**Six-axis industrial robot arm with a clay extruder**

**Who needs it and why**
- Workshops that print large clay forms, and want to use the same arm later for other heavy tools.
- Small printers can't reach round a big piece. Large portals fill the room.

**Goals**
- One floor-mounted arm that prints all round itself and comes with an air-driven clay extruder.
- 400 units a year.

**Targets**
- Payload 110 kg, its centre up to 240 mm ahead of the tool face and 270 mm off its axis.
- Reach 3100 mm from the first axis to the wrist centre.
- Full circle of work round the base.
- At least 90°/s on the three main axes and 150°/s on the three wrist axes.
- Works a whole shift with full load, in any pose.
- At least 0.5 litre of clay per filling.

**Limits**
- Foot, with its connectors, within 1.2 m × 1.2 m.
- At most 1,700 kg, and movable by fork truck.
- Indoors, 5 to 40 °C, with clay dust.

**Must fit**
- Tool face to ISO 9409-1-160-6-M10: six M10 on a 160 mm circle, 100 H7 centring bore, 10 H7 pin hole.
- Our control cabinet: six servo drives on a 600 V bus, 24 V for brakes and valves, and six joint angles over RS-485 every 125 µs.
- Workshop air, up to 6 bar at the extruder.
- A concrete floor.

**Safety and service**
- If control fails at full speed and load, the three main axes must still be stopped mechanically.
- Loss of power must not drop the load.
- Every axis can be set back to zero on site.
- The wrist can be exchanged without stripping the rest of the arm.

**Open**
- Layout, materials, processes and suppliers.

The designer's answer:

**What 110 kg at 3.1 m asks for**

The shoulder sits 750 mm above the base's foot face and 350 mm ahead of the first axis. A link of 1250 mm and a forearm of 1500 mm, offset by 55 mm at the elbow, then reach 350 + 1250 + √(1500² + 55²) = 3101 mm.

The hard case is the arm stretched out level. The payload hangs 1250 + 1500 + 230 + 240 = 3220 mm from the shoulder, which alone is 110 × 9.81 × 3.22 = 3.5 kNm. With the arm's own weight I estimate 9.4 kNm.

**Carrying the shoulder without a giant motor**

A 21 Nm servo on a 236:1 reducer gives 21 × 236 × 0.8 = 3.96 kNm continuously. Carrying 9.4 kNm by motor alone would take about 50 Nm all day, so a counterbalance behind the shoulder pays.

A steel spring is the obvious choice. The pull should rise only from 21 to 33 kN over about 200 mm, though. Such a spring would be squeezed by some 550 mm in all, and the first 350 mm would have to be forced in at assembly, against up to 21 kN.

With nitrogen, the oil is pumped in only once the unit sits on its pins. Two 0.75 litre accumulators feed a cylinder of 63 mm bore with a 32 mm rod. At 141 bar the pull is 2313 mm² × 14.1 MPa = 33 kN. On a 180 mm lever that gives 5.9 kNm with the link level.

The worst remaining load over all poses is an estimated 4.2 kNm. If the gas is lost, motor 2's 60 Nm brake still holds 60 × 236 = 14.2 kNm, half as much again as the full 9.4 kNm.

**Where the wrist motors go**

Three motors of 9.6 kg each at the wrist would add 29 × 9.81 × 1.5 = 0.43 kNm to the elbow. I put them behind the elbow and drive through three concentric shafts of 15, 30 and 45 mm.

The elbow's own input shaft must cross these. The 55 mm offset leaves 55 − 21 − 22.5 = 11.5 mm between them.

Held only at its ends, the nest of shafts would span 1.17 m and whirl near 4000 rpm, and the inner shaft runs at 4400. A bearing halfway along the outer shaft cuts the span. Thin bearings in sliding cups steady the inner two.

**Six axes against their loads**

Continuous torques include 80% efficiency.

- A1 carries no weight. Its 8.3 kNm peak brings an estimated 3000 kg·m² to 110°/s in about 0.7 s.
- A3 has 4.2 kNm. Payload (2.1) and an 85 kg wrist (1.25) use 3.4, which leaves 0.8 for the tube and its fittings.
- A4 and A5 have 860 and 850 Nm. The payload, 542 mm from their axes, asks 585.
- A6 has 620 Nm and needs 291.

All six reducers are bought cycloidal units whose main bearings also serve as the joint bearings; A5 has one more on its far side. A one-sided link arm will therefore do if A2's bearing takes the counterbalance's tilting moment, 33 kN × 0.226 m = 7.5 kNm, which has to be checked with its maker. A fork would need a second bearing at each end and would box in the motors.

**Castings for the arm**

At 400 a year, sand casting suits the large hollow shapes, with 3 or 4 mm of stock on most machined faces.

Base, column and link arm are ductile iron. The link's neck has 16 mm walls, and even the full 9.4 kNm would stress it below 20 MPa, so stiffness sets its size.

Forearm, wrist and covers are A356 aluminium, because their weight counts at the shoulder. The forearm trunk has 12 mm walls.

Brackets, drum and flat lids are laser-cut plate and sheet. Most shafts, pins and cartridges are turned, and seats that need it are ground. Motors, reducers, bearings, belts, mitre gears, seals and accumulators are bought.

**A full circle that still has an end**

A fixed lug and block can't allow ±185°. A dog under the column therefore pushes a loose ring, which swings a further 26.5° to either side before it meets a buffer.

Behind each buffer stands a steel tube, 50 × 3 mm. It should fold by 44 mm at 118 kN and take 5.2 kJ of the estimated 5.5 kJ. Buffer and brake take the rest, and the tube is then replaced. A2 and A3 have steel blocks with polyurethane buffers.

**A wrist that unplugs**

The long shafts stay in the forearm. The wrist has short shafts of its own, which slide into splined sleeves. With the gauge arm and sixteen M8 screws out, wrist and A4 reducer draw off together. The sliding joints also let a warm forearm grow without loading the bearings.

The A5 reducer needs room, so the near cheek stands 32 mm further out than the far one.

For zeroing, each axis has a sprung pin, which a probe presses into a 90° notch on the neighbouring link. Dowels put the gauge brackets back in place.

**Cables and air**

Two link chains lie round A1 inside the drum. Leads for motors 3 to 6 climb inside the hollow link arm in a 50 mm conduit. Air and tool leads take a 70 mm conduit outside, where they are easy to change. A board on the column turns six resolver signals into the cabinet's RS-485 message.

**The extruder**

A clear acrylic tube, 50 mm outside and 42 mm inside, shows how much clay is left. A 26 mm piston starting at the top leaves 452 mm × 13.85 cm² = 0.63 litre. At 6 bar the wall sees 0.6 × 42 / 8 = 3.2 MPa. The tube hangs in acetal saddles on a backplate, and a welded spacer carries that off the standard tool face.

**Building it**

Base, A1 reducer and column are bolted together on a stand and set on four floor pads. Motor 1, the link arm and motor 2 follow. The counterbalance is built on a bench and pinned in. Then come the forearm, the long shafts, the rear motors with their belts, and the bench-built wrist. A hatch gives access to the belts. The extruder goes on last.

**Check against the brief**

- Reach: met, 3101 mm.
- Full load for a whole shift: to be tested. At the worst pose, holding 4.2 kNm takes 18 of 21 Nm. Lifting steadily through that pose takes 22 Nm, 6% over, but lowering again takes only 4200 × 0.8 / 236 = 14 Nm. Slow work there thus heats the motor like a steady √((22² + 14²) / 2) = 18 Nm. Short moves are well inside the 55 Nm peak. Motor 2's warming in fast work, A3's margin and the reducers' bearing loads are to be tested.
- Speed: met by the gearing, 100°/s or more on the main axes and 170°/s or more on the wrist. The fastest motor turns at 4460 of 4500 rpm. Full speed under full load is to be tested.
- Full circle: met, ±185°.
- Mechanical stops: missed on A2 and A3 at full speed. The payload alone brings ½ × 110 × (3.22 × 1.92)² = 2.1 kJ. A buffer that gives 10 mm would pass on 210 kN, more than its block's 16 mm dowel can take, so A2 needs a crush element too before release. Its force and stroke and its room on the column still have to be worked out, and with them a longer rod and cylinder for the counterbalance, as its piston has only 25 mm left with the link level. The model has none of these yet. A1's crush tube needs a drop test. On A3, payload and wrist bring ½ × (110 × 1.97² + 85 × 1.5²) × 1.745² = 0.94 kJ. Over 10 mm that is 94 kN, or 390 MPa on the 16 × 15 mm dowel seat in A356, far above its yield, so A3 needs a crush element as well.
- Load held without power: met at rest, 14.2 kNm on A2 against 4.2 with the counterbalance charged and 9.4 with the gas gone. The 42 Nm brake of the other main motors would hold 9.9 kNm, only 5% over that load, and a little wear would let the arm sink on to someone. Motor 2 therefore has a 60 Nm brake. A3's brake holds 10.5 kNm against 3.4 and the tube, the wrist's at least 1.5 against 0.6. Braking from full speed has still to be worked out. By estimate the six brakes draw 7 A at 24 V, and whether the cabinet's supply can feed them has to be checked.
- Foot: met, 1077 × 940 mm with sockets and levers.
- Mass: not shown yet. About 1540 kg by estimate is only 9% inside 1700 and 12% over my own budget of 1373, mostly in column and link arm, which must be lightened. Balance on the forks is to be tested.
- Tool face: met in threads, centring bore and pin hole. Missed in outside diameter, 190 mm against the standard's 200, so the flange must grow.
- Clay: met, 0.63 litre. The tube is to be pressure-tested.
- Air: 6 bar isn't assured. The extruder's hose comes from the floor and bypasses the forearm's regulator. It needs one of its own, set just below 6 bar, and a relief valve that opens at 6 bar.
- Temperature and dust: to be tested. I expect 213 bar when hot, after a fast stroke, below the 250 bar bursting disc.
- Cabinet signals, floor anchors, zeroing and wrist exchange: to be tested on the first arm.

The buyer has still to be asked about one limit: with the extruder on, A5 must stay above −80° to clear the conduit and forearm.

design.py (build123d, millimetres) builds the pieces and their assembly, and ends with product, the parts list, where each made piece names the folder of its shop programs. Its other words: bodies: what moves as one, the first standing still; joins: how the copies of a body hold; joints: a tree, each at 0 in the pose drawn; loops: pins that close a linkage; couples: gears, screws, belts and cables; followers: pushed along until they touch; cables: drawn only; order: each copy with the way it comes from, and how far; show: about six seconds of the product at work; stands: false if it is held, hung or bolted down; mounted: what a wall, door or bench holds; pushed: stays until it is moved on; yearly: how many are made in a year; spec: the ratings, loads, sizes and flows of such a product; drives: what moves each axis; tools: tool points with their payload. Part 1 of 6:

FILE: design.py
"""Six-axis industrial robot, 110 kg at 3100 mm reach, with an air-driven clay extruder on its flange."""

import math
from functools import cache
from typing import NamedTuple

from build123d import *


# ---------------------------------------------------------------- axes and pose
PAD_T = 25
SHOULDER = (350, 750)  # A2, ahead of A1 and above the base face
LINK_LENGTH = 1250
ELBOW = (0, 55)  # A3, above the forearm's axis
FOREARM_LENGTH = 1100 + 400  # with the extension
FLANGE_AT = 230
LEAN, DROOP, BEND = 11, 21, 23  # link arm from upright, forearm below level, flange up from the forearm
TWIST, ROLL = -10, 9  # A4, and A6, which brings the extruder upright again

BASE = Pos(0, 0, PAD_T)
A2 = BASE * Pos(SHOULDER[0], 0, SHOULDER[1])
LINK = A2 * Rot(0, LEAN, 0)
A3 = LINK * Pos(0, 0, LINK_LENGTH) * Rot(0, DROOP - LEAN, 0)
ARM = A3 * Pos(0, 0, -ELBOW[1])
WRIST = ARM * Pos(FOREARM_LENGTH, 0, 0) * Rot(TWIST, 0, 0)
SWING = WRIST * Rot(0, -BEND, 0)
TOOL = SWING * Rot(ROLL, 0, 0)

# Counterbalance: the trunnion on the column, the pin on the link arm's heel
TRUNNION, BALANCER_Y = (SHOULDER[0] - 686, SHOULDER[1] - 120), -245
CRANK, CRANK_ANGLE = 184.7, 192
HEEL = (CRANK * math.cos(math.radians(CRANK_ANGLE)), CRANK * math.sin(math.radians(CRANK_ANGLE)))
PIVOT_AT = (BASE * Pos(TRUNNION[0], BALANCER_Y, TRUNNION[1])).position
HEEL_AT = (LINK * Pos(HEEL[0], BALANCER_Y, HEEL[1])).position
BALANCER = Pos(PIVOT_AT) * Rot(0, -math.degrees(math.atan2(HEEL_AT.Z - PIVOT_AT.Z, HEEL_AT.X - PIVOT_AT.X)), 0)
ROD = BALANCER * Pos((HEEL_AT - PIVOT_AT).length, 0, 0)

# ---------------------------------------------------------------- shop sizes
STOCK = 4  # on the machined faces of castings, whose small inside fillets are left to the pattern maker
PLAY, PRESS = 0.05, 0.04  # off or on the shaft's diameter
PILOT_PLAY = 0.2  # of large pilots in castings
PITCH = {3: 0.5, 4: 0.7, 5: 0.8, 6: 1, 8: 1.25, 10: 1.5, 12: 1.75, 14: 2, 16: 2, 20: 2.5, 24: 3}
TAP_DRILL = {3: 2.5, 4: 3.3, 5: 4.2, 6: 5, 8: 6.8, 10: 8.5, 12: 10.2, 14: 12, 16: 14, 20: 17.5, 24: 21}
CLEAR = {3: 3.4, 4: 4.5, 5: 5.5, 6: 6.6, 8: 9, 10: 11, 12: 13.5, 16: 17.5, 24: 26}
AXES = {"X": Vector(1, 0, 0), "Y": Vector(0, 1, 0), "Z": Vector(0, 0, 1)}


def polar(r, angle, at=(0, 0)):
    return at[0] + r * math.cos(math.radians(angle)), at[1] + r * math.sin(math.radians(angle))


def ring(d, count, at=(0, 0), start=None):
    """A bolt circle; it straddles the centre lines unless a start angle is given."""
    return [polar(d / 2, (180 / count if start is None else start) + 360 * k / count, at) for k in range(count)]


def square(w, h, at=(0, 0), *radius):
    """The four corners of a rectangle, each with the radius if one is given."""
    return [(at[0] + u * w / 2, at[1] + v * h / 2, *radius) for u, v in ((1, 1), (-1, 1), (-1, -1), (1, -1))]


# ---------------------------------------------------------------- bought drives, their insides
class Reducer(NamedTuple):
    """A cycloidal reducer, measured back from its output face."""

    flange: float
    spigot: float
    carrier: float
    length: float
    collar: float  # output face to the case's flange
    seat: float  # output face to the face that the case is bolted on
    case_m: int
    case_holes: tuple
    out_m: int
    out_holes: tuple
    pilot: float
    bore: float
    ratio: int
    case_pins: tuple
    out_pins: tuple
    drain: float = 0  # angle of an oil port in the case's flange


class Motor(NamedTuple):
    """A brushless servo with a keyed or splined hollow shaft, a brake and a resolver."""

    size: float
    length: float
    pilot: float
    circle: float
    m: int
    bore: float
    socket: float
    rated: float
    peak: float


A2_LINK_HOLES = [polar(125, a) for a in range(162, 379, 18)] + [polar(88, a) for a in (27, 153)]  # all within reach through the link arm's open foot
R1 = Reducer(520, 450, 400, 130, 25, 75, 16, tuple(ring(486, 16)), 16, tuple(ring(320, 16)), 200, 32, 81, ((-243, 0),), ((-160, 0),))
R2 = Reducer(420, 360, 310, 120, 20, 70, 12, tuple(ring(392, 24)), 16, tuple(A2_LINK_HOLES), 150, 32, 236, ((196, 0),), ((0, 125),), 300)
R3 = Reducer(326, 276, 232, 110, 18, 53, 10, tuple(ring(302, 24)), 12, tuple(ring(190, 18)), 120, 32, 251, ((151, 0),), ((95, 0),), 240)
R4 = Reducer(230, 190, 156, 70, 14, 44, 8, tuple(ring(210, 16)), 10, tuple(ring(120, 6)), 90, 45, 121, ((-105, 0),), ((60, 0),))
R5 = Reducer(189, 158, 132, 74, 14, 36, 8, tuple(ring(175, 16)), 10, tuple(ring(92, 8)), 50, 20, 119, ((0, 87.5),), tuple(ring(92, 2)))
R6 = Reducer(190, 146, 120, 80, 12, 46, 6, tuple(ring(176, 18)), 10, tuple(ring(76, 8)), 50, 20, 111, ((-86, 0),), ((44, 0),))
MAIN_MOTOR = Motor(186, 290, 180, 215, 12, 32, 48, 21, 55)
WRIST_MOTOR = Motor(130, 180, 110, 145, 8, 20, 30, 7, 18)
PILOT_H, MOTOR_FLANGE = 4, 14
DOWEL_D, DOWEL_IN = 8, 8  # every flange is clocked by a dowel

# Output faces of the reducers, and the faces that the motors stand on
A1_FACE, A2_FACE, A3_FACE, A4_FACE, A5_FACE, A6_FACE = 175, -85, -165, 1110, -114, 186
MOTOR1_FACE, MOTOR2_FACE, MOTOR3_FACE, WRIST_MOTOR_FACE = 420, 62, 100, -205
SPUR_MODULE, PINION_TEETH, WHEEL_TEETH, MOTOR1_ANGLE = 3, 24, 56, 119
MOTOR1 = polar(SPUR_MODULE * (PINION_TEETH + WHEEL_TEETH) / 2, MOTOR1_ANGLE)
MOTOR_PITCH, MOTOR_SLACK, MOTOR_TAKE_UP = 140, 5, 3  # belts 480-8M; motors 4 and 5 slide in slots
IDLER_H, IDLER_AT, IDLER_THROW = 23, 15, 6  # eccentric toothed idlers inside the wrist belts
APEX5, APEX6 = -223, -207  # mitre pairs behind the wrist centre, belts 624-8M and 592-8M


# ---------------------------------------------------------------- features
def level(axis, at):
    """The sketch plane square to an axis. Its coordinates are (y, z), (x, z) or (x, y)."""
    return {"X": Plane.YZ.offset(at), "Y": Plane.XZ.offset(-at), "Z": Plane.XY.offset(at)}[axis]


def stand(frame, way, at, point=(0, 0), spin=0):
    """The place of a piece whose z points along way ("+X", "-Y", ...) of a frame."""
    plane = level(way[1], at)
    return frame * Plane(plane.from_local_coords(point), plane.x_dir, AXES[way[1]] * int(way[0] + "1")).location * Rot(0, 0, spin)


def outline(corners):
    """A face from corners (u, v) or (u, v, radius)."""
    with BuildSketch() as sketch:
        with BuildLine():
            Polyline([c[:2] for c in corners], close=True)
        make_face()
        for u, v, radius in (c for c in corners if len(c) == 3):
            fillet(sketch.vertices().sort_by_distance((u, v, 0))[0], radius)
    return sketch.face()


def prism(axis, start, end, corners, draft=0):
    """An outline extruded along an axis; it narrows toward the end by the draft."""
    with BuildPart() as body:
        with BuildSketch(level(axis, start)):
            add(corners if isinstance(corners, Face) else outline(corners))
        extrude(amount=start - end if axis == "Y" else end - start, taper=draft)
    return body.part


def turned(axis, profile, at=(0, 0)):
    """A profile of corners (r, place along the axis) revolved about an axis."""
    plane = level(axis, 0)
    origin = plane.from_local_coords(at)
    with BuildPart() as body:
        with BuildSketch(Plane(origin, plane.x_dir, plane.x_dir.cross(AXES[axis]))):
            add(outline(profile))
        revolve(axis=Axis(origin, AXES[axis]))
    return body.part


def disc(axis, d, start, end, at=(0, 0), bore=0):
    return turned(axis, [(bore / 2, start), (d / 2, start), (d / 2, end), (bore / 2, end)], at)


def lofted(axis, rows, wall=0, draft=3):
    """A flowing body through rows (place, half width, low, high, low radius, high radius), or the room inside its wall."""
    sections = []
    for at, half, low, high, r_low, r_high in rows:
        half, low, high = half - wall, low + wall, high - wall
        r_low, r_high, fall = max(r_low - wall, 10), max(r_high - wall, 10), half * math.tan(math.radians(draft))
        fall_low, fall_high = fall * (1 - r_low / half), fall * (1 - r_high / half)
        side = [(half, low + fall_low, r_low), (half, high - fall_high, r_high)]
        rim = outline([(0, low), *side, (0, high), *[(-u, v, r) for u, v, r in reversed(side)]]).outer_wire()
        sections.append(level(axis, at) * Face(rim.transform_geometry(Matrix())))
    with BuildPart() as body:
        loft(sections)
    return body.part


class Seat(NamedTuple):
    """A round face or recess, cut from top to floor outside the inner diameter. With a lead-in it is a fit."""

    axis: str
    d: float
    top: float
    floor: float
    at: tuple = (0, 0)
    inner: float = 0
    lead: float = 0

    def solids(self):
        r, up = self.d / 2, math.copysign(1, self.top - self.floor)
        mouth = [(r, self.top - up * self.lead), (r + self.lead, self.top)] if self.lead else [(r, self.top)]
        return [turned(self.axis, [(self.inner / 2, self.top), (self.inner / 2, self.floor), (r, self.floor), *mouth], self.at)]


class Spigot(NamedTuple):
    """A face cut out to the outer diameter, which leaves a chamfered pilot standing."""

    axis: str
    d: float
    top: float
    floor: float
    outer: float
    at: tuple = (0, 0)
    lead: float = 0.8

    def solids(self):
        r, up = self.d / 2, math.copysign(1, self.top - self.floor)
        pilot = [(r - self.lead, self.top), (r, self.top - up * self.lead), (r, self.floor)]
        return [turned(self.axis, [*pilot, (self.outer / 2, self.floor), (self.outer / 2, self.top)], self.at)]


class Pocket(NamedTuple):
    """A face or pocket inside an outline whose corners a cutter can follow."""

    axis: str
    corners: list
    top: float
    floor: float

    def solids(self):
        return [prism(self.axis, self.top, self.floor, self.corners)]


class Holes(NamedTuple):
    """Holes that are full size from top to floor: drill, tap, fine (tapped at 1.5 pitch), ream, pin (reamed in a jig, to the drill's point), bore, or spot (flat bottom)."""

    axis: str
    d: float
    top: float
    floor: float
    points: list
    kind: str = "drill"

    def drilled(self):
        """The drill's diameter, and how far its full diameter goes past the floor."""
        if self.kind == "tap":
            return TAP_DRILL[self.d], 3 * PITCH[self.d]
        return {"fine": (self.d - 1.5, 4.5), "ream": (self.d - 0.3, 2 if self.d < 25 else 0), "pin": (self.d - 0.2, 0), "bore": (self.d - 0.5, 0)}.get(self.kind, (self.d, 0))

    def solids(self):
        up, (core, past) = math.copysign(1, self.top - self.floor), self.drilled()
        point = 0 if self.kind in ("spot", "bore") else core / 2 * math.tan(math.radians(31 if core > 25 or self.kind == "pin" else 20))
        pilot = [(core / 2, self.floor), (core / 2, self.floor - up * past)] if past else []
        one = turned(self.axis, [(0, self.top), (self.d / 2, self.top), (self.d / 2, self.floor), *pilot, (0, self.floor - up * (past + point))])
        return [Pos(level(self.axis, 0).from_local_coords(p)) * one for p in self.points]


def machined(blank, cuts):
    """A blank less its machined features."""
    with BuildPart() as piece:
        add(blank)
        add([solid for cut in cuts for solid in cut.solids()], mode=Mode.SUBTRACT)
    return piece.part


def cored(outside, core):
    with BuildPart() as casting:
        add(outside)
        add(core, mode=Mode.SUBTRACT)
    return casting.part


def dowel_holes(axis, face, up, points, kind="ream"):
    return Holes(axis, DOWEL_D, face, face - up * (DOWEL_IN + 1), points, kind)


def reducer_seat(axis, unit, face, up, at=(0, 0), outer=None):
    """Face, spigot bore and bolt ring for a reducer whose output face lies at face and looks up (1) or down (-1) the axis."""
    seat = face - up * unit.seat
    return [
        Seat(axis, outer or unit.flange + 20, seat + up * 2 * STOCK, seat, at, unit.spigot - 30),
        Seat(axis, unit.spigot, seat, face - up * (unit.length + 2), at, unit.spigot - 44, 1),
        Holes(axis, unit.case_m, seat, seat - up * (2 * unit.case_m + 2), shifted(unit.case_holes, at), "tap"),
        dowel_holes(axis, seat, up, shifted(unit.case_pins, at)),
    ]


def motor_seat(axis, motor, face, up, at, inner=0, depth=PILOT_H + 1):
    return [
        Seat(axis, motor.pilot, face, face - up * depth, at, inner, 0.8),
        Holes(axis, motor.m, face, face - up * 26, ring(motor.circle, 4, at), "tap"),
    ]


def shifted(points, by):
    return [(u + by[0], v + by[1]) for u, v in points]


def swung(corners, angle, at=(0, 0)):
    """Corners turned about the origin and then moved."""
    return [(*polar(math.hypot(u, v), angle + math.degrees(math.atan2(v, u)), at), *r) for u, v, *r in corners]


# ---------------------------------------------------------------- seats of stops, gauges and clamps
STOP_BLOCK, STOP_SCREWS, BUFFER_T, OVERRUN = (50, 80), square(30, 56), 20, 1.5  # the buffers meet just beyond the controller's limits
GAUGE_WALL, GAUGE_GAP, NOTCH_D, NOTCH_H, NOTCH_PROUD = 15, 3, 8, 10, 3
POST_SCREW_SPAN, CLAMP_SPAN, CLAMP_H, CLAMP_FOOT = 46, 76, 40, 8
GAUGE_DOWEL, POST_DOWEL_SPAN = 5, 18  # two dowels put each gauge's bracket back on its datum


class Stops(NamedTuple):
    """Two blocks on a reducer's seat, and between them the angles through which the link arm's lug sweeps."""

    at: tuple
    r: float
    sweep: tuple
    lug: float
    face: float
    height: float

    def blocks(self):
        """The middle of each block, and the turn that points its y at the lug."""
        back = (self.lug + STOP_BLOCK[1]) / 2 + BUFFER_T
        ends = [(limit + side * OVERRUN, side) for limit, side in zip(self.sweep, (-1, 1))]
        return [(swung([(self.r, side * back)], angle, self.at)[0], angle + 90 * (1 + side)) for angle, side in ends]

    def pads(self, margin, radius):
        return [swung(square(STOP_BLOCK[0] + 2 * margin, STOP_BLOCK[1] + 2 * margin, (0, 0), radius), turn, at) for at, turn in self.blocks()]

    def cuts(self):
        screws = [p for at, turn in self.blocks() for p in swung(STOP_SCREWS, turn, at)]
        return [Holes("Y", 12, self.face, self.face + 31, screws, "tap"), Holes("Y", 16, self.face, self.face + 16, [at for at, _ in self.blocks()], "pin")]


def gauge_thread(axis, face, at):
    return Holes(axis, 10, face, face - GAUGE_WALL - 3, [at], "tap")


def notch_hole(axis, face, at, kind="ream", proud=NOTCH_PROUD):
    return Holes(axis, NOTCH_D, face, face + proud - NOTCH_H, [at], kind)


def post_screws(r, angle, at=(0, 0), span=POST_SCREW_SPAN):
    return swung(ring(span, 2, (r, 0)), angle, at)


def gauge_dowels(axis, face, up, points):
    return Holes(axis, GAUGE_DOWEL, face, face - up * (DOWEL_IN + 1), points, "pin")


def post_seat(axis, face, up, r, angle, at=(0, 0)):
    return [Holes(axis, 8, face, face - up * 16, post_screws(r, angle, at), "tap"), gauge_dowels(axis, face, up, post_screws(r, angle, at, POST_DOWEL_SPAN))]


KEEPER_TIP, KEEPER_THREAD = 17, 46  # from a pin's axis to the tip of its keeper screw, and to the mouth of the thread


def keeper_holes(at, axis_z, face):
    """For a dog-point screw that enters a groove in one of the counterbalance's pins; face is measured from the pin's axis"""
    mouth, tip = (axis_z + math.copysign(r, face) for r in (KEEPER_THREAD, KEEPER_TIP))
    return [Holes("Z", CLEAR[10], axis_z + face, mouth, [at])] * (abs(face) > KEEPER_THREAD) + [Holes("Z", 10, mouth, tip, [at], "tap")]


def clamp_screws(at, turn=0):
    return ring(CLAMP_SPAN, 2, at, turn)


# ---------------------------------------------------------------- base
BASE_R, BASE_FLAT, FOOT_H, DRUM_SEAT = 465, 412, 45, 100
FEET = (45, 135, 225, 315)
FOOT_R, FOOT_SPREAD = 432, 9
FOOT_BOLTS = [polar(FOOT_R, foot + side * FOOT_SPREAD) for foot in FEET for side in (-1, 1)]
FOOT_PINS = [polar(FOOT_R, foot) for foot in FEET]
BOLT_SEAT, DRUM_LEDGE = FOOT_H - 3, DRUM_SEAT - 3
DRUM_FOOT = DRUM_LEDGE + 0.5
DRUM_SEAM, POST_SCREW_R = -8, 358  # the drum parts in two, its rear seam behind the connector box
POST_ANGLES = (3, 177)  # from the seam, in each half
DRUM_POSTS = [DRUM_SEAM + half + angle for half in (0, 180) for angle in POST_ANGLES]
POST_SCREWS = [polar(POST_SCREW_R, angle) for angle in DRUM_POSTS]
BOX_SCREWS, EARTH_SCREW = [(-440, -100), (-440, 0), (-440, 100)], (-440, 50)
GAUGE1_R, GAUGE1_ANGLE = 412, 200
SUMP, DRAIN1_R, DRAIN1_Z = 128, 226, 135  # the oil drain of A1, behind the drum's cover
# Trailing stop of A1: a dog under the reducer's case takes the tab of a loose ring along, up to a buffer on a crush tube.
# A bump stays in the buffer. At full speed and load the tube folds by 44 mm at 118 kN, which takes 5.2 kJ, and is then renewed
A1_LIMIT, DOG_SPAN = 185, 20  # degrees; from the dog's middle to the tab's, when they touch
DOG_SIDES, DOG_H, DOG_SCREWS, DOG_PINS, DOG_PIN_IN = (226, 251), 50, [R1.case_holes[0], R1.case_holes[-1]], ring(36, 2, (239, 0)), 20
RING_SEAT_D, RING_AT, RING_T, TAB_W, TAB_R, RING_SWING = 400, 151, 25, 44, 312, A1_LIMIT + OVERRUN + DOG_SPAN - 180
CRUSH_D, CRUSH_WALL, CRUSH_LENGTH, CRUSH_LID = 50, 3, 72, 4
BUFFER1_R, BUFFER1_Z, BUFFER1_TILT, BUFFER_EDGE = 288, 158, 10, 3  # tilted, so that the tab is square to the tube half way through its stroke
BUFFER1_AT = TAB_W / 2 + (CRUSH_D / 2 - BUFFER_EDGE) * math.sin(math.radians(BUFFER1_TILT))
ABUTMENT_AT, ABUTMENT_TOP = BUFFER_T + CRUSH_LENGTH + 2 * CRUSH_LID, A1_FACE + 3
ABUTMENT = [(-32, ABUTMENT_AT - 6, 8), (30, ABUTMENT_AT - 6, 8), (12, ABUTMENT_AT + 56, 8), (-41, ABUTMENT_AT + 33, 8)]
A1_BUFFERS = [
    stand(Rot(0, 0, 180 + side * RING_SWING) * Pos(BUFFER1_R, side * BUFFER1_AT) * Rot(0, 0, side * BUFFER1_TILT), way, side * ABUTMENT_AT, (0, BUFFER1_Z))
    for side, way in ((-1, "+Y"), (1, "-Y"))
]
STUD_HOLE = Holes("Z", 10, 0, -16, [(0, 0)], "tap")
LOOP_R, LOOP_END, LOOP_FOOT_R, LOOP_FOOT = 314, 128, 338, 115  # the harness's two chains round A1, and their clamps on column and base
LOOP_SCREWS, LOOP_FOOT_SCREWS = ([p for angle in (end, -end) for p in clamp_screws(polar(r, angle), angle)] for r, end in ((LOOP_R, LOOP_END), (LOOP_FOOT_R, LOOP_FOOT)))


def behind_buffer(corners, side):
    """Corners that are given outward from an A1 buffer's axis, and along it from its nose."""
    tilted = swung([(u, side * v, *r) for u, v, *r in corners[::side]], side * BUFFER1_TILT, (BUFFER1_R, side * BUFFER1_AT))
    return swung(tilted, 180 + side * RING_SWING)


@cache
def base_outside():
    skirt = [(BASE_R, -STOCK), (BASE_R - 2, 42, 10), (412, DRUM_SEAT - 2, 12), (400, DRUM_SEAT + STOCK), (348, DRUM_SEAT + STOCK)]
    pedestal = [(334, 62, 15), (245, 62, 20), (204, A1_FACE + STOCK), (112, A1_FACE + STOCK), (106, A1_FACE + 2 * STOCK)]
    with BuildPart() as base:
        add(turned("Z", [(0, -STOCK), *skirt, *pedestal, (76, A1_FACE + 2 * STOCK), (73, SUMP, 6), (0, SUMP)]))
        shelf = [polar(200, 120), (*polar(329, 120), 10), (*polar(329, 138), 60), (*polar(280, 165), 200)]
        add(prism("Z", 50, BUFFER1_Z - 36, shelf + [(u, -v, *r) for u, v, *r in reversed(shelf)], 1.5))
        for side in (-1, 1):
            add(prism("Z", 50, ABUTMENT_TOP, behind_buffer(ABUTMENT, side), 1.2))
            add(prism("Z", 50, DRUM_SEAT + STOCK, swung(square(100, 32, (LOOP_FOOT_R, 0), 6), side * LOOP_FOOT), 1.5))
        add(prism("Z", 50, RING_AT - 3, square(36, 36, (DRAIN1_R - 13, 0), 6), 1.5))
        add(prism("Z", 40, DRUM_SEAT, swung(square(40, 76, (GAUGE1_R - 6, 0), 6), GAUGE1_ANGLE), 1.5))
        add(prism("Z", FOOT_H + STOCK, DRUM_SEAT, square(70, 240, (-449, 0), 12), -2), mode=Mode.SUBTRACT)  # the connector box's ledge
        for side in (-1, 1):
            flat = [(side * (BASE_FLAT + 1), -10), (side * 500, -10), (side * 500, 120), (side * (BASE_FLAT - 5), 120)]
            add(prism("X", -300, 300, flat), mode=Mode.SUBTRACT)
    return base.part


@cache
def base_core():
    """The ribbed hollow under the base."""
    roof = [(442, 32, 10), (402, 80, 8), (370, 80, 8), (352, 46, 20), (232, 46, 25), (186, A1_FACE - 32, 8), (92, A1_FACE - 32), (89, SUMP - 16, 10)]
    with BuildPart() as core:
        add(turned("Z", [(0, -STOCK), (444, -STOCK), *roof, (0, SUMP - 16)]))
        add(prism("Z", 150, SUMP - 10, square(160, 31, (140, 0)), 1.5), mode=Mode.SUBTRACT)
        Box(1000, 2 * BASE_FLAT - 40, 600, mode=Mode.INTERSECT)
        for foot in FEET:
            add(prism("Z", 150, -10, swung(square(130, 250, (450, 0), 25), foot), 1.5), mode=Mode.SUBTRACT)
            add(prism("Z", 150, -10, swung(square(220, 24, (305, 0), 8), foot), 1.5), mode=Mode.SUBTRACT)
        add(prism("Z", 150, -10, square(80, 260, (-462, 0), 15), 1.5), mode=Mode.SUBTRACT)
        add(turned("Z", [(0, -40), (384, -40), (386, -STOCK), (0, -STOCK)]))
    return core.part


BASE_CUTS = [
    Seat("Z", 2 * BASE_R + 10, -STOCK, 0, inner=380),
    Holes("Z", 28, A1_FACE - 36, A1_FACE - 30, R1.out_holes, "spot"),
    Seat("Z", 230, A1_FACE + 2 * STOCK, A1_FACE + PILOT_H, inner=120),
    Spigot("Z", R1.pilot - PILOT_PLAY, A1_FACE + PILOT_H, A1_FACE, 420),
    Seat("Z", 830, DRUM_SEAT + STOCK, DRUM_SEAT, inner=670),
    Spigot("Z", 790, DRUM_SEAT, DRUM_LEDGE, 864),
    Spigot("Z", RING_SEAT_D, A1_FACE, RING_AT, 450),
    *[Pocket("Z", swung(square(116, 40, (LOOP_FOOT_R, 0), 11), side * LOOP_FOOT), DRUM_SEAT + STOCK, DRUM_SEAT) for side in (-1, 1)],
    *[Pocket("Z", behind_buffer(square(88, 24, (0, ABUTMENT_AT - 12), 11), side), ABUTMENT_TOP, BUFFER1_Z - CRUSH_D / 2 - 2) for side in (-1, 1)],
    Holes("Z", 6, DRUM_SEAT, DRUM_SEAT - 10, LOOP_FOOT_SCREWS, "tap"),
    *post_seat("Z", DRUM_LEDGE, 1, GAUGE1_R, GAUGE1_ANGLE),
    Pocket("Z", square(24, 60, (DRAIN1_R + 12, 0), 11), RING_AT, DRAIN1_Z - 14),
    Holes("X", 16, DRAIN1_R, DRAIN1_R - 14, [(0, DRAIN1_Z)], "fine"),
    Holes("X", 14, DRAIN1_R - 14, 68, [(0, DRAIN1_Z)]),
    *[Pocket("Z", swung(square(90, 204, (447, 0), 22), foot), DRUM_SEAT, FOOT_H) for foot in FEET],
    Pocket("Z", square(70, 460, (-445, 0), 12), DRUM_SEAT, FOOT_H),
    Holes("Z", CLEAR[16], A1_FACE, A1_FACE - 34, R1.out_holes),
    dowel_holes("Z", A1_FACE, 1, R1.out_pins),
    Holes("Z", 46, FOOT_H, BOLT_SEAT, FOOT_BOLTS, "spot"),
    Holes("Z", CLEAR[24], BOLT_SEAT, -0.5, FOOT_BOLTS, "spot"),
    Holes("Z", 20, FOOT_H, -0.5, FOOT_PINS, "bore"),
    Holes("Z", 8, DRUM_SEAT, DRUM_SEAT - 16, POST_SCREWS, "tap"),
    Holes("Z", 8, FOOT_H, FOOT_H - 16, [*BOX_SCREWS, EARTH_SCREW], "tap"),
]


def make_base():
    base = machined(cored(base_outside(), base_core()), BASE_CUTS)
    return cored(base, [at * STUD_HOLE.solids()[0] for at in A1_BUFFERS])


# ---------------------------------------------------------------- rotating column
DECK, DECK_TOP, DECK_R, BARREL_R = 325, 400, 385, 218
COLUMN_SEAT, COLUMN_SIDE = A2_FACE + R2.seat, 228  # the barrel's two ends
CHEEK_OUT, CHEEK_IN, COLUMN_REAR, TRAY_EDGE = -452, -420, -430, -446
HANGER_BOLTS = [(-300, 462), (-160, 462)]
CHEEK_STUBS = [(-405, 411), (-345, 407), (-305, 404), (-195, 402)]
OUTER_PIN_AT, INNER_PIN_AT, OUTER_KEEPER, INNER_KEEPER = CHEEK_OUT - 4, -40, -436, -55
STOPS2 = Stops(SHOULDER, 239, (CRANK_ANGLE - 90, CRANK_ANGLE + 56), 56, COLUMN_SEAT, 105)
GAUGE2_R, GAUGE2_ANGLE, GAUGE2_Y = 228, -30, -102
BOARD_AT, BOARD_HOLES = (85, 478), [*square(184, 114), (0, 57), (0, -57)]
HOOD_AT, HOOD_SIZE = (83, 490), (266, 322)
HOOD_SCREWS = square(HOOD_SIZE[0] - 22, HOOD_SIZE[1] - 22, HOOD_AT)
RISER_AT, HARNESS_WINDOW, NECK_WINDOW = (-333, 60), (-235, 440), (215, 459)  # ways for the harness
RISER, REAR_WINDOW, REAR_WINDOW_AT = (50, 100), (150, 50), (85, 378)
DECK_HOLDER, HOLDER_SPAN, DECK_CLAMPS = (372, -154), 112, [(-110, -62), (110, -62)]
GAUGE1, GAUGE1_BOSS = (DECK + GAUGE_WALL, polar(GAUGE1_R, GAUGE1_ANGLE)), 400
BARREL_BOSS, CORNER_BOSS = (SHOULDER[0] - 118, 130), (-400, 196)
TOP_PAD, SIDE_PAD = square(88, 30, (SHOULDER[0] + 38, SHOULDER[1] + 274), 5), square(120, 24, (0, DECK_R - 11), 5)  # to rest on while it is machined
DECK_HOLDER_ANGLE, DECK_HOLDER_Z = -8, 362
DECK_HOLDER_SCREWS = [polar(side * HOLDER_SPAN / 2, DECK_HOLDER_ANGLE, DECK_HOLDER) for side in (-1, 1)]
FEED_RIBS = (90, 162, 234, 306)  # they join the A1 seat to the deck's roof
FILLER1, FILLER2 = (60, -150), (SHOULDER[0], SHOULDER[1] + 112)


def filler_seat(face, at, depth):
    """For a screw plug on top of a housing, or under it."""
    up = math.copysign(1, face)
    return [Holes("Z", 26, face + up * 6, face, [at], "spot"), Holes("Z", 16, face, face - up * depth, [at], "fine")]


@cache
def column_deck():
    hub = A1_FACE + R1.seat - STOCK
    with BuildPart() as deck:
        add(turned("Z", [(0, hub), (262, hub), (265, DECK), (DECK_R, DECK), (DECK_R - 1, 346, 8), (345, 350, 30), (280, DECK_TOP, 60), (0, DECK_TOP)]))
        add(prism("Z", DECK, DECK + 16, [(20, TRAY_EDGE), (235, TRAY_EDGE, 220), (478, -140, 110), (372, 60), (20, 60)], 3))  # the conduit's tray
    return deck.part


def column_barrel():
    face = COLUMN_SEAT - STOCK
    return turned("Y", [(0, face), (BARREL_R, face), (BARREL_R, 95, 260), (164, COLUMN_SIDE + 2, 10), (0, COLUMN_SIDE + 2)], SHOULDER)


@cache
def column_works():
    """All that stands on the deck: shoulder barrel, two ribs, rear wall, and the tray and cheek of the counterbalance."""
    x, z = SHOULDER
    face = COLUMN_SEAT - STOCK
    inner_rib = [(COLUMN_REAR + 4, DECK + 4), (300, DECK + 4), (300, z + 213), (225, z + 188, 150), (-40, 690, 320), (COLUMN_REAR + 4, 700, 30)]
    outer_rib = [(COLUMN_REAR + 4, DECK + 4), (290, DECK + 4), (320, 490, 150), (410, z - 140), (x, z + 140), (275, z + 140, 60), (-100, 668, 250), (COLUMN_REAR + 4, 686, 30)]
    cheek = [(-453, 440), (-392, 722, 22), (-300, 722, 40), (-105, 440), (-130, 404), (-300, 408), (-440, 418)]
    flare = [(350, DECK + 3), (DECK_R - 2, DECK + 3), (470, 388, 40), (660, 424), (660, 462), (440, 425, 40)]
    gusset = [(DECK_R - 75, DECK + 1), (DECK_R + 25, DECK + 1), (600, 400, 20), (612, 470), (540, 470), (420, 400), (DECK_R - 75, 384)]
    ramp = [(-170, 440), (-110, 440, 60), (40, DECK + 18, 160), (100, DECK + 15), (100, DECK + 2), (16, DECK + 2, 160), (-124, 406, 40), (-170, 406)]
    with BuildPart() as works:
        add(column_barrel())
        add(edged(prism("Y", -11, 216, [(125, DECK + 4), (300, DECK + 4), (335, 480, 120), (440, z - 130), (200, z - 70), (125, z - 150, 40)]), 12))
        add(edged(prism("Y", -14, -1, inner_rib), 5))
        add(edged(prism("Y", COLUMN_SIDE - 16, COLUMN_SIDE, outer_rib), 5))
        add(edged(prism("Y", CHEEK_OUT + 2, CHEEK_IN, cheek), 5))
        add(prism("Y", CHEEK_OUT + 8, -325, ramp))
        add(prism("X", COLUMN_REAR, COLUMN_REAR + 18, [(-55, DECK), (220, DECK), (220, 690, 12), (85, 708, 400), (-55, 696, 12)]))
        add(prism("X", COLUMN_REAR + 4, -330, [(-4, 680), (85, 686, 400), (218, 662), (218, 676), (85, 702, 400), (-4, 692)]))
        add(prism("Z", DECK, DECK + 14, square(160, 220, (-345, 104))))
        with BuildPart():
            add([turned("Z", flare), disc("Z", 2 * DECK_R + 30, DECK + 1, 440, bore=2 * DECK_R - 14), Rot(0, 0, 226) * prism("Y", -14, 14, gusset)])
            add(prism("Z", DECK, 470, [(-424, -8), (-400, -150, 60), (-350, -270, 90), (-440, -424), (-440, -440), (-140, -440), (-140, -8)]), mode=Mode.INTERSECT)
            add(disc("X", 350, -470, -130, (BALANCER_Y + 20, 565)), mode=Mode.SUBTRACT)
        add(turned("Y", [(0, -70), (42, -70), (52, -13), (48, 14), (0, 14)], TRUNNION))
        add([disc("Y", 84, CHEEK_OUT - 7, CHEEK_IN - 5, TRUNNION), disc("Y", 84, COLUMN_SIDE - 10, COLUMN_SIDE + 7, TRUNNION)])
        for at in HANGER_BOLTS:
            add([prism("Y", CHEEK_OUT - 7, CHEEK_IN - 5, square(44, 52, at, 8)), disc("Y", 44, COLUMN_SIDE - 10, COLUMN_SIDE + 7, at)])
        add([turned("Y", [(0, CHEEK_OUT + 10), (10, CHEEK_OUT + 10, 4), (11, -385, 4), (0, -385)], at) for at in CHEEK_STUBS])
        for pad in STOPS2.pads(3, 6):
            add(prism("Y", face, 36, pad))
        for at, turn in STOPS2.blocks():
            add(prism("Y", face, 34, swung(square(60, 76, (0, 0), 6), turn, (x + 0.86 * (at[0] - x), z + 0.86 * (at[1] - z)))))
        add(prism("Y", face, 16, swung(square(36, 70, (GAUGE2_R - 15, 0), 6), GAUGE2_ANGLE, SHOULDER)))
        add([disc("Z", 46, z + 150, z + 184, BARREL_BOSS), disc("Z", 40, 676, 712, CORNER_BOSS)])
        add(prism("Z", 380, MOTOR1_FACE + STOCK, square(200, 226, MOTOR1, 6)))
        add(prism("Z", DECK, DECK_HOLDER_Z, swung(square(136, 44, (0, 0), 12), DECK_HOLDER_ANGLE, DECK_HOLDER)))
        add(disc("Z", 44, DECK, GAUGE1_BOSS, GAUGE1[1]))
        add([prism("Y", face, 36, TOP_PAD), prism("Z", DECK, DECK + 45, SIDE_PAD)])
    return works.part


def edged(plate, radius):
    """A plate that lies square to Y, with both rims rounded."""
    with BuildPart() as body:
        add(plate)
        fillet([e for face in body.faces().filter_by(Axis.Y) for e in face.edges()], radius)
    return body.part


@cache
def column_gear_core():
    """The oil room over the A1 reducer."""
    with BuildPart() as core:
        add(turned("Z", [(0, 200), (218, 200), (221, 312), (246, 318), (250, 341), (294, 341), (299, 350), (272, 383, 40), (0, 383)]))
        add([prism("Z", 300, DECK_TOP, swung(square(90, 44, (272, 0), 8), angle)) for angle in FEED_RIBS], mode=Mode.SUBTRACT)
        add(disc("Z", 100, 370, MOTOR1_FACE + 30, MOTOR1))
    return core.part


@cache
def column_hollows():
    """The reducer's cup, the motor's mouth, the room in the neck, the windows for cables and the inner pin, and the gauge's well."""
    with BuildPart() as hollows:
        add(prism("Y", 8, 194, [(100, 404), (298, 404, 15), (319, 486, 80), (345, 518), (345, 700), (100, 700)]))
        add(column_barrel(), mode=Mode.SUBTRACT)
        cup = [(0, -60), (176, -60), (176, 40), (40, 40), (40, MOTOR2_FACE + STOCK), (126, MOTOR2_FACE + STOCK)]
        mouth = [(132, MOTOR2_FACE - 2), (202, MOTOR2_FACE - 2, 14), (194, 112, 80), (148, 215, 20), (148, 280), (0, 280)]
        add(turned("Y", cup + mouth, SHOULDER))
        add(disc("Y", 76, 180, 260, NECK_WINDOW))
        add(prism("Y", -30, 12, square(130, 64, HARNESS_WINDOW, 28)))
        add([disc("Y", 60, 190, 260, TRUNNION), disc("Y", 56, -40, 30, TRUNNION)])
        add(prism("X", COLUMN_REAR - 20, COLUMN_REAR + 30, square(*REAR_WINDOW, REAR_WINDOW_AT, 22)))
        add(prism("Z", DECK - 5, 420, square(*RISER, RISER_AT, 22)))
        add(disc("Z", 28, GAUGE1[0] + 2, GAUGE1_BOSS + 50, GAUGE1[1]))
    return hollows.part


@cache
def column_outside():
    with BuildPart() as column:
        add([column_deck(), column_works()])
    return column.part


COLUMN_HOLES = [
    Holes("Z", 8, DECK_HOLDER_Z, DECK_HOLDER_Z - 16, DECK_HOLDER_SCREWS, "tap"),
    gauge_thread("Z", *GAUGE1),
    Holes("Z", 6, DECK_TOP, DECK_TOP - 9.5, [p for at in DECK_CLAMPS for p in clamp_screws(at, 90)], "tap"),
    Holes("Z", 6, DECK, DECK + 9.5, LOOP_SCREWS, "tap"),
    Holes("Z", 12, 712, 694, [CORNER_BOSS], "tap"),
    *keeper_holes((TRUNNION[0], OUTER_KEEPER), TRUNNION[1], 92),
    *keeper_holes((TRUNNION[0], INNER_KEEPER), TRUNNION[1], KEEPER_THREAD),
    Holes("X", 4, COLUMN_REAR, COLUMN_REAR + 10, shifted(BOARD_HOLES, BOARD_AT), "tap"),
    Holes("X", 6, COLUMN_REAR, COLUMN_REAR + 12, HOOD_SCREWS, "tap"),
]
COLUMN_CUTS = [
    *reducer_seat("Z", R1, A1_FACE, -1),
    Pocket("Z", square(220, 188, MOTOR1, 11), MOTOR1_FACE + STOCK, MOTOR1_FACE),
    *motor_seat("Z", MAIN_MOTOR, MOTOR1_FACE, 1, MOTOR1, 80),
    Holes("Z", 16, DECK_TOP, 374, [FILLER1], "fine"),
    Holes("Z", 20, GAUGE1[0] + 2, GAUGE1[0], [GAUGE1[1]], "spot"),
    *reducer_seat("Y", R2, A2_FACE, -1, SHOULDER),
    *[Pocket("Y", pad, COLUMN_SEAT - STOCK, COLUMN_SEAT) for pad in (*STOPS2.pads(16, 11), swung(square(40, 84, (GAUGE2_R - 5, 0), 11), GAUGE2_ANGLE, SHOULDER))],
    *STOPS2.cuts(),
    *post_seat("Y", COLUMN_SEAT, -1, GAUGE2_R - GAUGE_WALL / 2, GAUGE2_ANGLE, SHOULDER),
    Seat("Y", 90, CHEEK_OUT - 7, CHEEK_OUT - 4, TRUNNION),
    Holes("Y", 40, CHEEK_OUT - 4, CHEEK_IN + 2, [TRUNNION], "ream"),
    Holes("Y", 40, -70, -38, [TRUNNION], "ream"),
    *[Pocket("Y", square(54, 62, at, 11), CHEEK_OUT - 7, CHEEK_OUT - 4) for at in HANGER_BOLTS],
    Holes("Y", 16, CHEEK_OUT - 4, CHEEK_IN + 5, HANGER_BOLTS, "tap"),
    Seat("Y", 262, MOTOR2_FACE + STOCK, MOTOR2_FACE, SHOULDER, 60),
    *motor_seat("Y", MAIN_MOTOR, MOTOR2_FACE, 1, SHOULDER, 60),
    Holes("Y", 16, MOTOR2_FACE, 35, [FILLER2], "fine"),
    Holes("Y", 48, COLUMN_SIDE + 7, COLUMN_SIDE + 4, HANGER_BOLTS, "spot"),
    Holes("Y", 16, COLUMN_SIDE + 4, COLUMN_SIDE - 21, HANGER_BOLTS, "tap"),
]


def make_column():
    return machined(cored(column_outside(), [column_gear_core(), column_hollows()]), COLUMN_CUTS + COLUMN_HOLES)


# ---------------------------------------------------------------- link arm: z runs from A2 to A3
LINK_WALL, FOOT_BARREL, HEAD_BARREL = 16, 184, 150
HEAD, FOOT_BOLT_FACE, HEAD_BOLT_FACE = (0, LINK_LENGTH), -123, -203
LINK_ROWS = [
    (-20, 176, -432, -118, 60, 22),
    (120, 163, -437, -124, 60, 22),
    (270, 138, -436, -142, 56, 22),
    (440, 122, -430, -165, 52, 22),
    (620, 111, -416, -180, 48, 22),
    (800, 104, -393, -188, 44, 22),
    (960, 104, -366, -191, 40, 22),
    (1100, 117, -335, -191, 32, 22),
    (1240, 134, -284, -190, 16, 16),
]
THROAT_ROWS = [(1090, 115, -336, -192, 32, 22), (1170, 124, -310, -192, 26, 22)]  # where the hollow runs into the head
LINK_HOLDERS = [(180, -443), (1030, -372)]  # place along the arm, face
LINK_BOSSES = [(side * x, z, face) for x, z, face in ((62, 634, -422), (68, 485, -434)) for side in (1, -1)]
EYE_W, HEEL_R, HEEL_PIN_D, HEEL_FACE = 44, 62, 35, -345
HEEL_PIN_AT, HEEL_KEEPER = HEEL_FACE + 12, -312
STOPS3 = Stops(ELBOW, 192, (-119 + 90, 155 + 90), 44, A3_FACE + R3.seat, 62)
GAUGE3_R, GAUGE3_ANGLE, GAUGE3_Y = 182, 288, -172
GAUGE_DROP = GAUGE_WALL + GAUGE_GAP + NOTCH_PROUD  # from a cartridge's seat to the face round its notch
LINK_NOTCHES = [
    stand(Rot(0, -GAUGE2_ANGLE, 0), "+X", GAUGE2_R - GAUGE_DROP, (GAUGE2_Y, 0)),
    stand(Pos(0, 0, LINK_LENGTH) * Rot(0, -GAUGE3_ANGLE, 0), "+X", GAUGE3_R - GAUGE_DROP, (GAUGE3_Y, 0)),
]
NOTCH_HOLE, HEAD_CLAMP = notch_hole("Z", 0, (0, 0), "pin"), (-240, (0, LINK_LENGTH - 128))


@cache
def link_outside():
    with BuildPart() as link:
        add(lofted("Z", LINK_ROWS))
        hub = [(0, A2_FACE + 2 * STOCK), (82, A2_FACE + 2 * STOCK), (88, A2_FACE + STOCK), (160, A2_FACE + STOCK), (166, A2_FACE - 3)]
        add(turned("Y", [*hub, (FOOT_BARREL, A2_FACE - 3, 8), (FOOT_BARREL, -200, 200), (166, -380), (0, -380)]))
        hub = [(0, A3_FACE + 2 * STOCK), (66, A3_FACE + 2 * STOCK), (72, A3_FACE + STOCK), (120, A3_FACE + STOCK), (126, A3_FACE - 3)]
        add(turned("Y", [*hub, (HEAD_BARREL, A3_FACE - 3, 6), (HEAD_BARREL - 10, -292, 12), (0, -292)], HEAD))
        rests = [prism("Y", -204, -282, swung(square(30, width, (HEAD_BARREL - 9, 0), 8), angle, HEAD), 4) for angle, width in ((90, 60), (180, 90), (0, 90))]
        pads = [prism("Y", face + 40, face - 3, square(150, 54, (0, z), 16), 6) for z, face in LINK_HOLDERS]
        bosses = [turned("Y", [(0, face), (15, face, 4), (20, face + 22), (0, face + 22)], (x, z)) for x, z, face in LINK_BOSSES]
        add(rests + pads + bosses)
    return link.part


@cache
def link_lugs():
    """The heel's two ears, the lugs for stops and notches, and the pad of the conduit's clamp."""
    ear = [(-98, 420), (-120, 420), (-136, 288, 700), (HEEL[0] - 112, HEEL[1] - HEEL_R, HEEL_R - 2), (HEEL[0] + 40, HEEL[1] - HEEL_R, 38), (HEEL[0] + 40, 110)]
    with BuildPart() as lugs:
        add(edged(prism("Y", -420, BALANCER_Y - 27, ear), 10))
        add(prism("X", -320, -80, [(HEEL_FACE, -120), (HEEL_FACE, 15, 60), (-398, 170, 80), (-378, 340), (-372, 450), (-450, 450), (-450, -120)]), mode=Mode.SUBTRACT)
        add(edged(prism("Y", BALANCER_Y + 27, -168, [(-134, 200), *ear[3:]]), 8))
        for start, length in ((A2_FACE - 5, 90), (-70, 50)):
            add(prism("Y", start, -140, swung(square(length, STOPS2.lug, (STOPS2.r + 25 - length / 2, 0), 6), CRANK_ANGLE)))
        for start, length in ((A3_FACE - 5, 82), (-124, 50)):
            add(prism("Y", start, -236, square(length, STOPS3.lug, (length / 2 - STOPS3.r - 25, LINK_LENGTH), 6)))
        add(prism("Y", A2_FACE - 5, -195, swung(square(36, 40, (GAUGE2_R - GAUGE_DROP - 18, 0), 8), GAUGE2_ANGLE)))
        add(prism("Y", A3_FACE, -200, swung(square(24, 26, (GAUGE3_R - GAUGE_DROP - 12, 0), 5), GAUGE3_ANGLE, HEAD)))
        add(prism("Y", -200, HEAD_CLAMP[0], square(130, 28, HEAD_CLAMP[1])))
    return lugs.part


@cache
def link_core():
    """The room in the arm, open through the scoop at its foot and the recess in its head."""
    scoop = [(-480, 105), (-425, 62, 150), (-330, -12, 200), (-205, -85, 60), (-165, -230), (-480, -230)]
    with BuildPart() as core:
        add([lofted("Z", rows, LINK_WALL) for rows in (LINK_ROWS[:-1], THROAT_ROWS)])
        pads = [prism("Y", face + 60, face + LINK_WALL - 1, square(136, 32, (0, z), 12), 6) for z, face in LINK_HOLDERS]
        bosses = [turned("Y", [(0, face + 14), (8, face + 14, 2), (20, face + 50), (0, face + 50)], (x, z)) for x, z, face in LINK_BOSSES]
        add(pads + bosses)  # the wall stays even behind them
        add(turned("Y", [(0, -100), (40, -100, 10), (56, -125, 10), (166, -125, 12), (164, -200), (144, -390), (0, -390)]))
        add(prism("X", -200, 200, scoop))
        add(prism("X", -200, -100, square(52, 300, (BALANCER_Y, -60), 20)))
        with BuildSketch(level("Y", -205)):
            with Locations(HEAD):
                Circle(120)
            with Locations((0, LINK_LENGTH - 125)):
                Circle(52)
            make_hull()
        extrude(amount=190)
    return core.part


LINK_CUTS = [
    Seat("Y", 180, A2_FACE + 2 * STOCK, A2_FACE + PILOT_H),
    Spigot("Y", R2.pilot - PILOT_PLAY, A2_FACE + PILOT_H, A2_FACE, 336),
    Seat("Y", 150, A3_FACE + 2 * STOCK, A3_FACE + PILOT_H, HEAD),
    Spigot("Y", R3.pilot - PILOT_PLAY, A3_FACE + PILOT_H, A3_FACE, 256, HEAD),
    Holes("Y", CLEAR[16], A2_FACE, -128, R2.out_holes),
    Holes("Y", CLEAR[12], A3_FACE, -208, shifted(R3.out_holes, HEAD)),
    dowel_holes("Y", A2_FACE, 1, R2.out_pins),
    dowel_holes("Y", A3_FACE, 1, shifted(R3.out_pins, HEAD)),
    Seat("Y", 216, HEAD_BOLT_FACE - STOCK, HEAD_BOLT_FACE, HEAD, 150),
    Seat("Y", 130, HEAD_BOLT_FACE - STOCK, HEAD_BOLT_FACE + 14, HEAD),
    *[Pocket("Y", square(164, 68, (0, z), 11), face - 3, face) for z, face in LINK_HOLDERS],
    *[Holes("Y", 8, face, face + 18, [(-HOLDER_SPAN / 2, z), (HOLDER_SPAN / 2, z)], "tap") for z, face in LINK_HOLDERS],
    *[Holes("Y", 10, face - 1, face + 18, [(x, z)], "tap") for x, z, face in LINK_BOSSES],
    Holes("Y", 26, FOOT_BOLT_FACE - STOCK, FOOT_BOLT_FACE, R2.out_holes, "spot"),
    Holes("Y", 52, HEEL_FACE - 2, HEEL_PIN_AT, [HEEL], "spot"),
    Holes("Y", 40, HEEL_PIN_AT, BALANCER_Y - 25, [HEEL], "ream"),
    Holes("Y", HEEL_PIN_D, BALANCER_Y + 26, -167, [HEEL], "ream"),
    *keeper_holes((HEEL[0], HEEL_KEEPER), HEEL[1], -HEEL_R),
]
HEAD_CLAMP_HOLES = Holes("Y", 6, HEAD_CLAMP[0], HEAD_CLAMP[0] + 10, clamp_screws(HEAD_CLAMP[1]), "tap")


@cache
def link_casting():
    with BuildPart() as link:
        add(cored(link_outside(), link_core()))
        add(link_lugs())
    return link.part


def make_link_arm():
    return cored(machined(link_casting(), [*LINK_CUTS, HEAD_CLAMP_HOLES]), [at * NOTCH_HOLE.solids()[0] for at in LINK_NOTCHES])

# ---------------------------------------------------------------- forearm: x runs along A4, from under A3
ARM_REAR, ARM_FRONT, EXTENSION_END, ARM_WALL = -185, 565, 925, 12
ARM_ROWS = [
    (ARM_REAR - STOCK, 90, -236, 218, 26, 26),
    (-70, 91, -250, 219, 30, 30),
    (50, 91, -236, 208, 36, 36),
    (170, 92, -186, 178, 48, 48),
    (290, 100, -146, 146, 68, 72),
    (410, 112, -124, 124, 94, 96),
    (530, 117, -117, 117, 112, 112),
]
ARM_FLANGE_R, ARM_SCREWS, ARM_PILOT = 123, ring(226, 20), 180
SCOOP = [(150, -84, 30), (312, -60, 150), (410, 0, 30), (312, 60, 150), (150, 84, 30)]  # floor of the hollow in the near flank
SCOOP_FLOOR, SCOOP_SLOPE, SCOOP_FILLET = -46, 22, 20
DRIVE_SCREWS, DRIVE_PILOT, ARM_PINS, DRIVE_PINS = ring(152, 10, start=0), 120, [(110, 0)], [(0, 76)]
HATCH_AT, HATCH_SIZE, BELT_WINDOW = (-137, 0), (84, 276), square(44, 230, (-134, 0), 20)  # to lay and gauge the belts
HATCH_SCREWS = [*square(68, 250, HATCH_AT), *square(68, 84, HATCH_AT)]
BELT4_AT, BELT5_AT, SET_SCREW_AT = -146, -180, 13  # rear edges of the pulleys in the forearm
PLATE_SCREWS = [*square(152, 140), *square(152, 380)]
DRESS_Z, DRESS_SCREWS, LIFTING_EYE = 226, square(230, 80, (-35, 0)), (300, -168)
FILLER3, STEADY_T = (219, (0, -58)), 18
WEB = (-108, -86)  # the wall that carries the outer shaft's rear bearing
STEADY_AT = ARM_FRONT - PILOT_H - 0.3 - STEADY_T


def scoop(wall=0):
    floor = Face(outline(SCOOP).outer_wire().offset_2d(wall)) if wall else SCOOP
    with BuildPart() as hollow:
        add(prism("Y", SCOOP_FLOOR + wall, -ARM_FLANGE_R, floor, -SCOOP_SLOPE))
        fillet(hollow.faces().sort_by(Axis.Y)[-1].edges(), SCOOP_FILLET + wall)
    return hollow.part


def forearm_trunk(wall=0):
    return cored(lofted("X", ARM_ROWS, wall), scoop(wall))


@cache
def forearm_outside():
    seat = A3_FACE + R3.seat - STOCK
    with BuildPart() as arm:
        add(forearm_trunk())
        add(turned("X", [(0, 500), (108, 500), (ARM_FLANGE_R, 528, 10), (ARM_FLANGE_R, ARM_FRONT + 3), (0, ARM_FRONT + 7)]))
        add(turned("Y", [(0, seat), (165, seat), (168, -40, 20), (150, -5), (0, -5)], ELBOW))
        add(prism("Y", 40, MOTOR3_FACE + STOCK, square(206, 206, ELBOW, 20), 3))
        add(prism("Y", 70, MOTOR3_FACE + STOCK, square(HATCH_SIZE[0] + 6, HATCH_SIZE[1] + 6, HATCH_AT, 12), 3))
        add(prism("Y", seat, -50, swung([(100, -116), (194, -120, 10), (250, -56, 20), (250, 56, 20), (194, 120, 10), (100, 116)], GAUGE3_ANGLE, ELBOW), -1.5))
        add([prism("Y", 0, side * 16, swung([(-46, 44), (-20, -20, 18), (20, -20, 18), (46, 44)], 18, LIFTING_EYE), 2) for side in (-1, 1)])
        dress_pad = [(22, 0, 100), (19, 56, 12), (-19, 56, 12), (-22, 0, 100), (-19, -56, 12), (19, -56, 12)]
        add([prism("Z", 170, DRESS_Z + STOCK, swung(dress_pad, 0, (x, 0))) for x, _ in DRESS_SCREWS[:2]])
    return arm.part


@cache
def forearm_core():
    """The belt room and the shaft tunnel, with the reducer's cup."""
    walls = [prism("X", start, end, square(300, 600)) for start, end in ((-200, ARM_REAR + 26), WEB, (505, 540))]
    cup = turned("Y", [(0, -120), (156, -120), (152, -42, 12), (0, -42)], ELBOW)
    motor_pad = prism("Y", 120, 64, square(196, 196, ELBOW, 20), 3)
    rear_opening = prism("X", -260, ARM_REAR + 30, [(0, -191), (62, -188, 30), (62, 188, 30), (0, 191), (-62, 188, 30), (-62, -188, 30)])
    reducer_room = turned("Y", [(0, -170), (131, -170), (134, -52), (21, -52), (21, -20), (0, -20)], ELBOW)
    motor_opening = turned("Y", [(0, 40), (76, 40), (73, 160), (0, 160)], ELBOW)
    with BuildPart() as core:
        add(forearm_trunk(ARM_WALL))
        add([*walls, cup, motor_pad], mode=Mode.SUBTRACT)
        add([rear_opening, disc("X", 58, WEB[0] - 5, WEB[1] + 5), disc("X", 170, 490, 660), reducer_room, motor_opening])
        add(prism("Y", 60, 135, BELT_WINDOW, 1.5))
    return core.part


FOREARM_CUTS = [
    *reducer_seat("Y", R3, A3_FACE, -1, ELBOW, 524),
    Holes("Y", 52, -54, -40, [ELBOW], "bore"),
    *STOPS3.cuts(),
    *post_seat("Y", STOPS3.face, -1, GAUGE3_R - GAUGE_WALL / 2, GAUGE3_ANGLE, ELBOW),
    Holes("Y", 16, -16, 17, [LIFTING_EYE]),
    Pocket("Y", square(216, 216, ELBOW, 11), MOTOR3_FACE + STOCK, MOTOR3_FACE),
    Pocket("Y", square(HATCH_SIZE[0] + 16, HATCH_SIZE[1] + 16, HATCH_AT, 11), MOTOR3_FACE + STOCK, MOTOR3_FACE),
    Holes("Y", 6, MOTOR3_FACE, MOTOR3_FACE - 15, HATCH_SCREWS, "tap"),
    Holes("Y", 9, MOTOR3_FACE, 60, [(BELT5_AT + SET_SCREW_AT, 0)]),
    *motor_seat("Y", MAIN_MOTOR, MOTOR3_FACE, 1, ELBOW, 130),
    Pocket("X", square(200, 480, (0, -8), 11), ARM_REAR - STOCK, ARM_REAR),
    Seat("X", 68, WEB[0], WEB[0] + 12, lead=0.5),
    Holes("X", 8, ARM_REAR, ARM_REAR + 18, PLATE_SCREWS, "tap"),
    Seat("X", 260, ARM_FRONT + 7, ARM_FRONT, inner=150),
    Seat("X", ARM_PILOT, ARM_FRONT, STEADY_AT, inner=130, lead=1),
    Holes("X", 10, ARM_FRONT, ARM_FRONT - 24, ARM_SCREWS, "tap"),
    dowel_holes("X", ARM_FRONT, 1, ARM_PINS),
    *[Pocket("Z", square(56, 130, (x, 0), 11), DRESS_Z + STOCK, DRESS_Z) for x in (DRESS_SCREWS[0][0], DRESS_SCREWS[1][0])],
    Holes("Z", 8, DRESS_Z, DRESS_Z - 15, DRESS_SCREWS, "tap"),
    *filler_seat(*FILLER3, 32),
]


def make_forearm_housing():
    return machined(cored(forearm_outside(), forearm_core()), FOREARM_CUTS)


def extension_outside():
    x = ARM_FRONT
    flange = [(0, x - 11), (94, x - 7), (96, x - 4), (ARM_FLANGE_R, x - 3), (ARM_FLANGE_R, x + 16, 2), (104, x + 17, 3)]
    return turned("X", [*flange, (104, x + 55, 200), (108, x + 110, 400), (107, EXTENSION_END + 3), (0, EXTENSION_END + 7)])


def extension_core():
    x, end = ARM_FRONT, EXTENSION_END
    return turned("X", [(0, x - 80), (78, x - 78), (78, x + 12, 10), (92, x + 34, 20), (96, x + 110), (95, end - 40, 15), (54, end - 30), (54, end + 68), (0, end + 70)])


EXTENSION_COLLAR = Seat("X", 260, ARM_FRONT + 27, ARM_FRONT + 15, inner=206)  # under the screw heads
EXTENSION_CUTS = [
    Seat("X", 230, EXTENSION_END + 7, EXTENSION_END, inner=90),
    Seat("X", DRIVE_PILOT, EXTENSION_END, EXTENSION_END - PILOT_H - 1, inner=70, lead=1),
    Holes("X", 10, EXTENSION_END, EXTENSION_END - 24, DRIVE_SCREWS, "tap"),
    Seat("X", 210, ARM_FRONT - 10, ARM_FRONT - PILOT_H, inner=140),
    Spigot("X", ARM_PILOT - PILOT_PLAY, ARM_FRONT - PILOT_H, ARM_FRONT, 256),
    Holes("X", CLEAR[10], ARM_FRONT, ARM_FRONT + 19, ARM_SCREWS),
    dowel_holes("X", ARM_FRONT, -1, ARM_PINS),
    dowel_holes("X", EXTENSION_END, 1, DRIVE_PINS),
]


def make_arm_extension():
    return machined(cored(extension_outside(), extension_core()), [*EXTENSION_CUTS, EXTENSION_COLLAR])


def drive_housing_outside():
    x, end = EXTENSION_END, A4_FACE - R4.seat
    return turned("X", [(0, x - 10), (64, x - 7), (66, x - 4), (119, x - 2), (120, x + 60, 100), (116, end + 3), (0, end + 7)])


def drive_housing_core():
    x, end = EXTENSION_END, A4_FACE - R4.seat
    room = [(45, x + 22), (106, x + 24, 10), (106, end - 50, 15), (91, end - 32)]
    return turned("X", [(0, x - 70), (45, x - 68), *room, (91, end + 67), (0, end + 70)])


class Strap(NamedTuple):
    """An arm on the far side of a housing, which holds a gauge cartridge over the next link."""

    pad: float
    screws: tuple
    pins: tuple
    gauge: float
    seat: float
    nose: list

    def cuts(self):
        flat = square(self.pins[1] - self.pins[0] + 20, 50, (sum(self.pins) / 2, 0), 11)
        return [Pocket("Y", flat, self.pad + STOCK, self.pad), Holes("Y", 5, self.pad, self.pad - 13, [(x, 0) for x in self.screws], "tap")]

    def dowels(self, up=1, middle=0):
        return gauge_dowels("Y", self.pad, up, [(x, middle) for x in self.pins])

    def plate(self):
        tail, top, middle = self.pins[0] - GAUGE_DOWEL, self.pad + STRAP_H, GAUGE_WALL / 2
        holes = [Holes("Y", CLEAR[5], top, self.pad - 1, [(x, middle) for x in self.screws]), gauge_thread("Y", self.seat, (self.gauge, middle)), self.dowels(-1, middle)]
        return Plate(GAUGE_WALL, [(tail, top), (tail, self.pad), *shifted(self.nose, (self.gauge, self.seat))], cuts=holes)


STRAP_H = 19
STRAP4 = Strap(116, (1041, 1052), (1033, 1060), 1126, 116, [(-20, 0), (-20, -15), (10, -15), (10, 0), (-10, 0), (-14, 19)])
STRAP6 = Strap(95, (127,), (119, 135), 193, 114, [(-54, -19), (-50, -15), (10, -15), (10, 0)])
DRIVE_HOUSING_CUTS = [
    *reducer_seat("X", R4, A4_FACE, 1),
    Holes("X", 18, EXTENSION_END + 26, EXTENSION_END + 20, DRIVE_SCREWS, "spot"),
    Seat("X", 150, EXTENSION_END - 10, EXTENSION_END - PILOT_H, inner=70),
    Spigot("X", DRIVE_PILOT - PILOT_PLAY, EXTENSION_END - PILOT_H, EXTENSION_END, 250),
    Holes("X", CLEAR[10], EXTENSION_END, EXTENSION_END + 22, DRIVE_SCREWS),
    dowel_holes("X", EXTENSION_END, -1, DRIVE_PINS),
    *STRAP4.cuts(),
]


def make_drive_housing():
    return machined(cored(drive_housing_outside(), drive_housing_core()), [*DRIVE_HOUSING_CUTS, STRAP4.dowels()])


# ---------------------------------------------------------------- wrist: x runs along A4, from the wrist centre
WRIST_REAR = A4_FACE - FOREARM_LENGTH
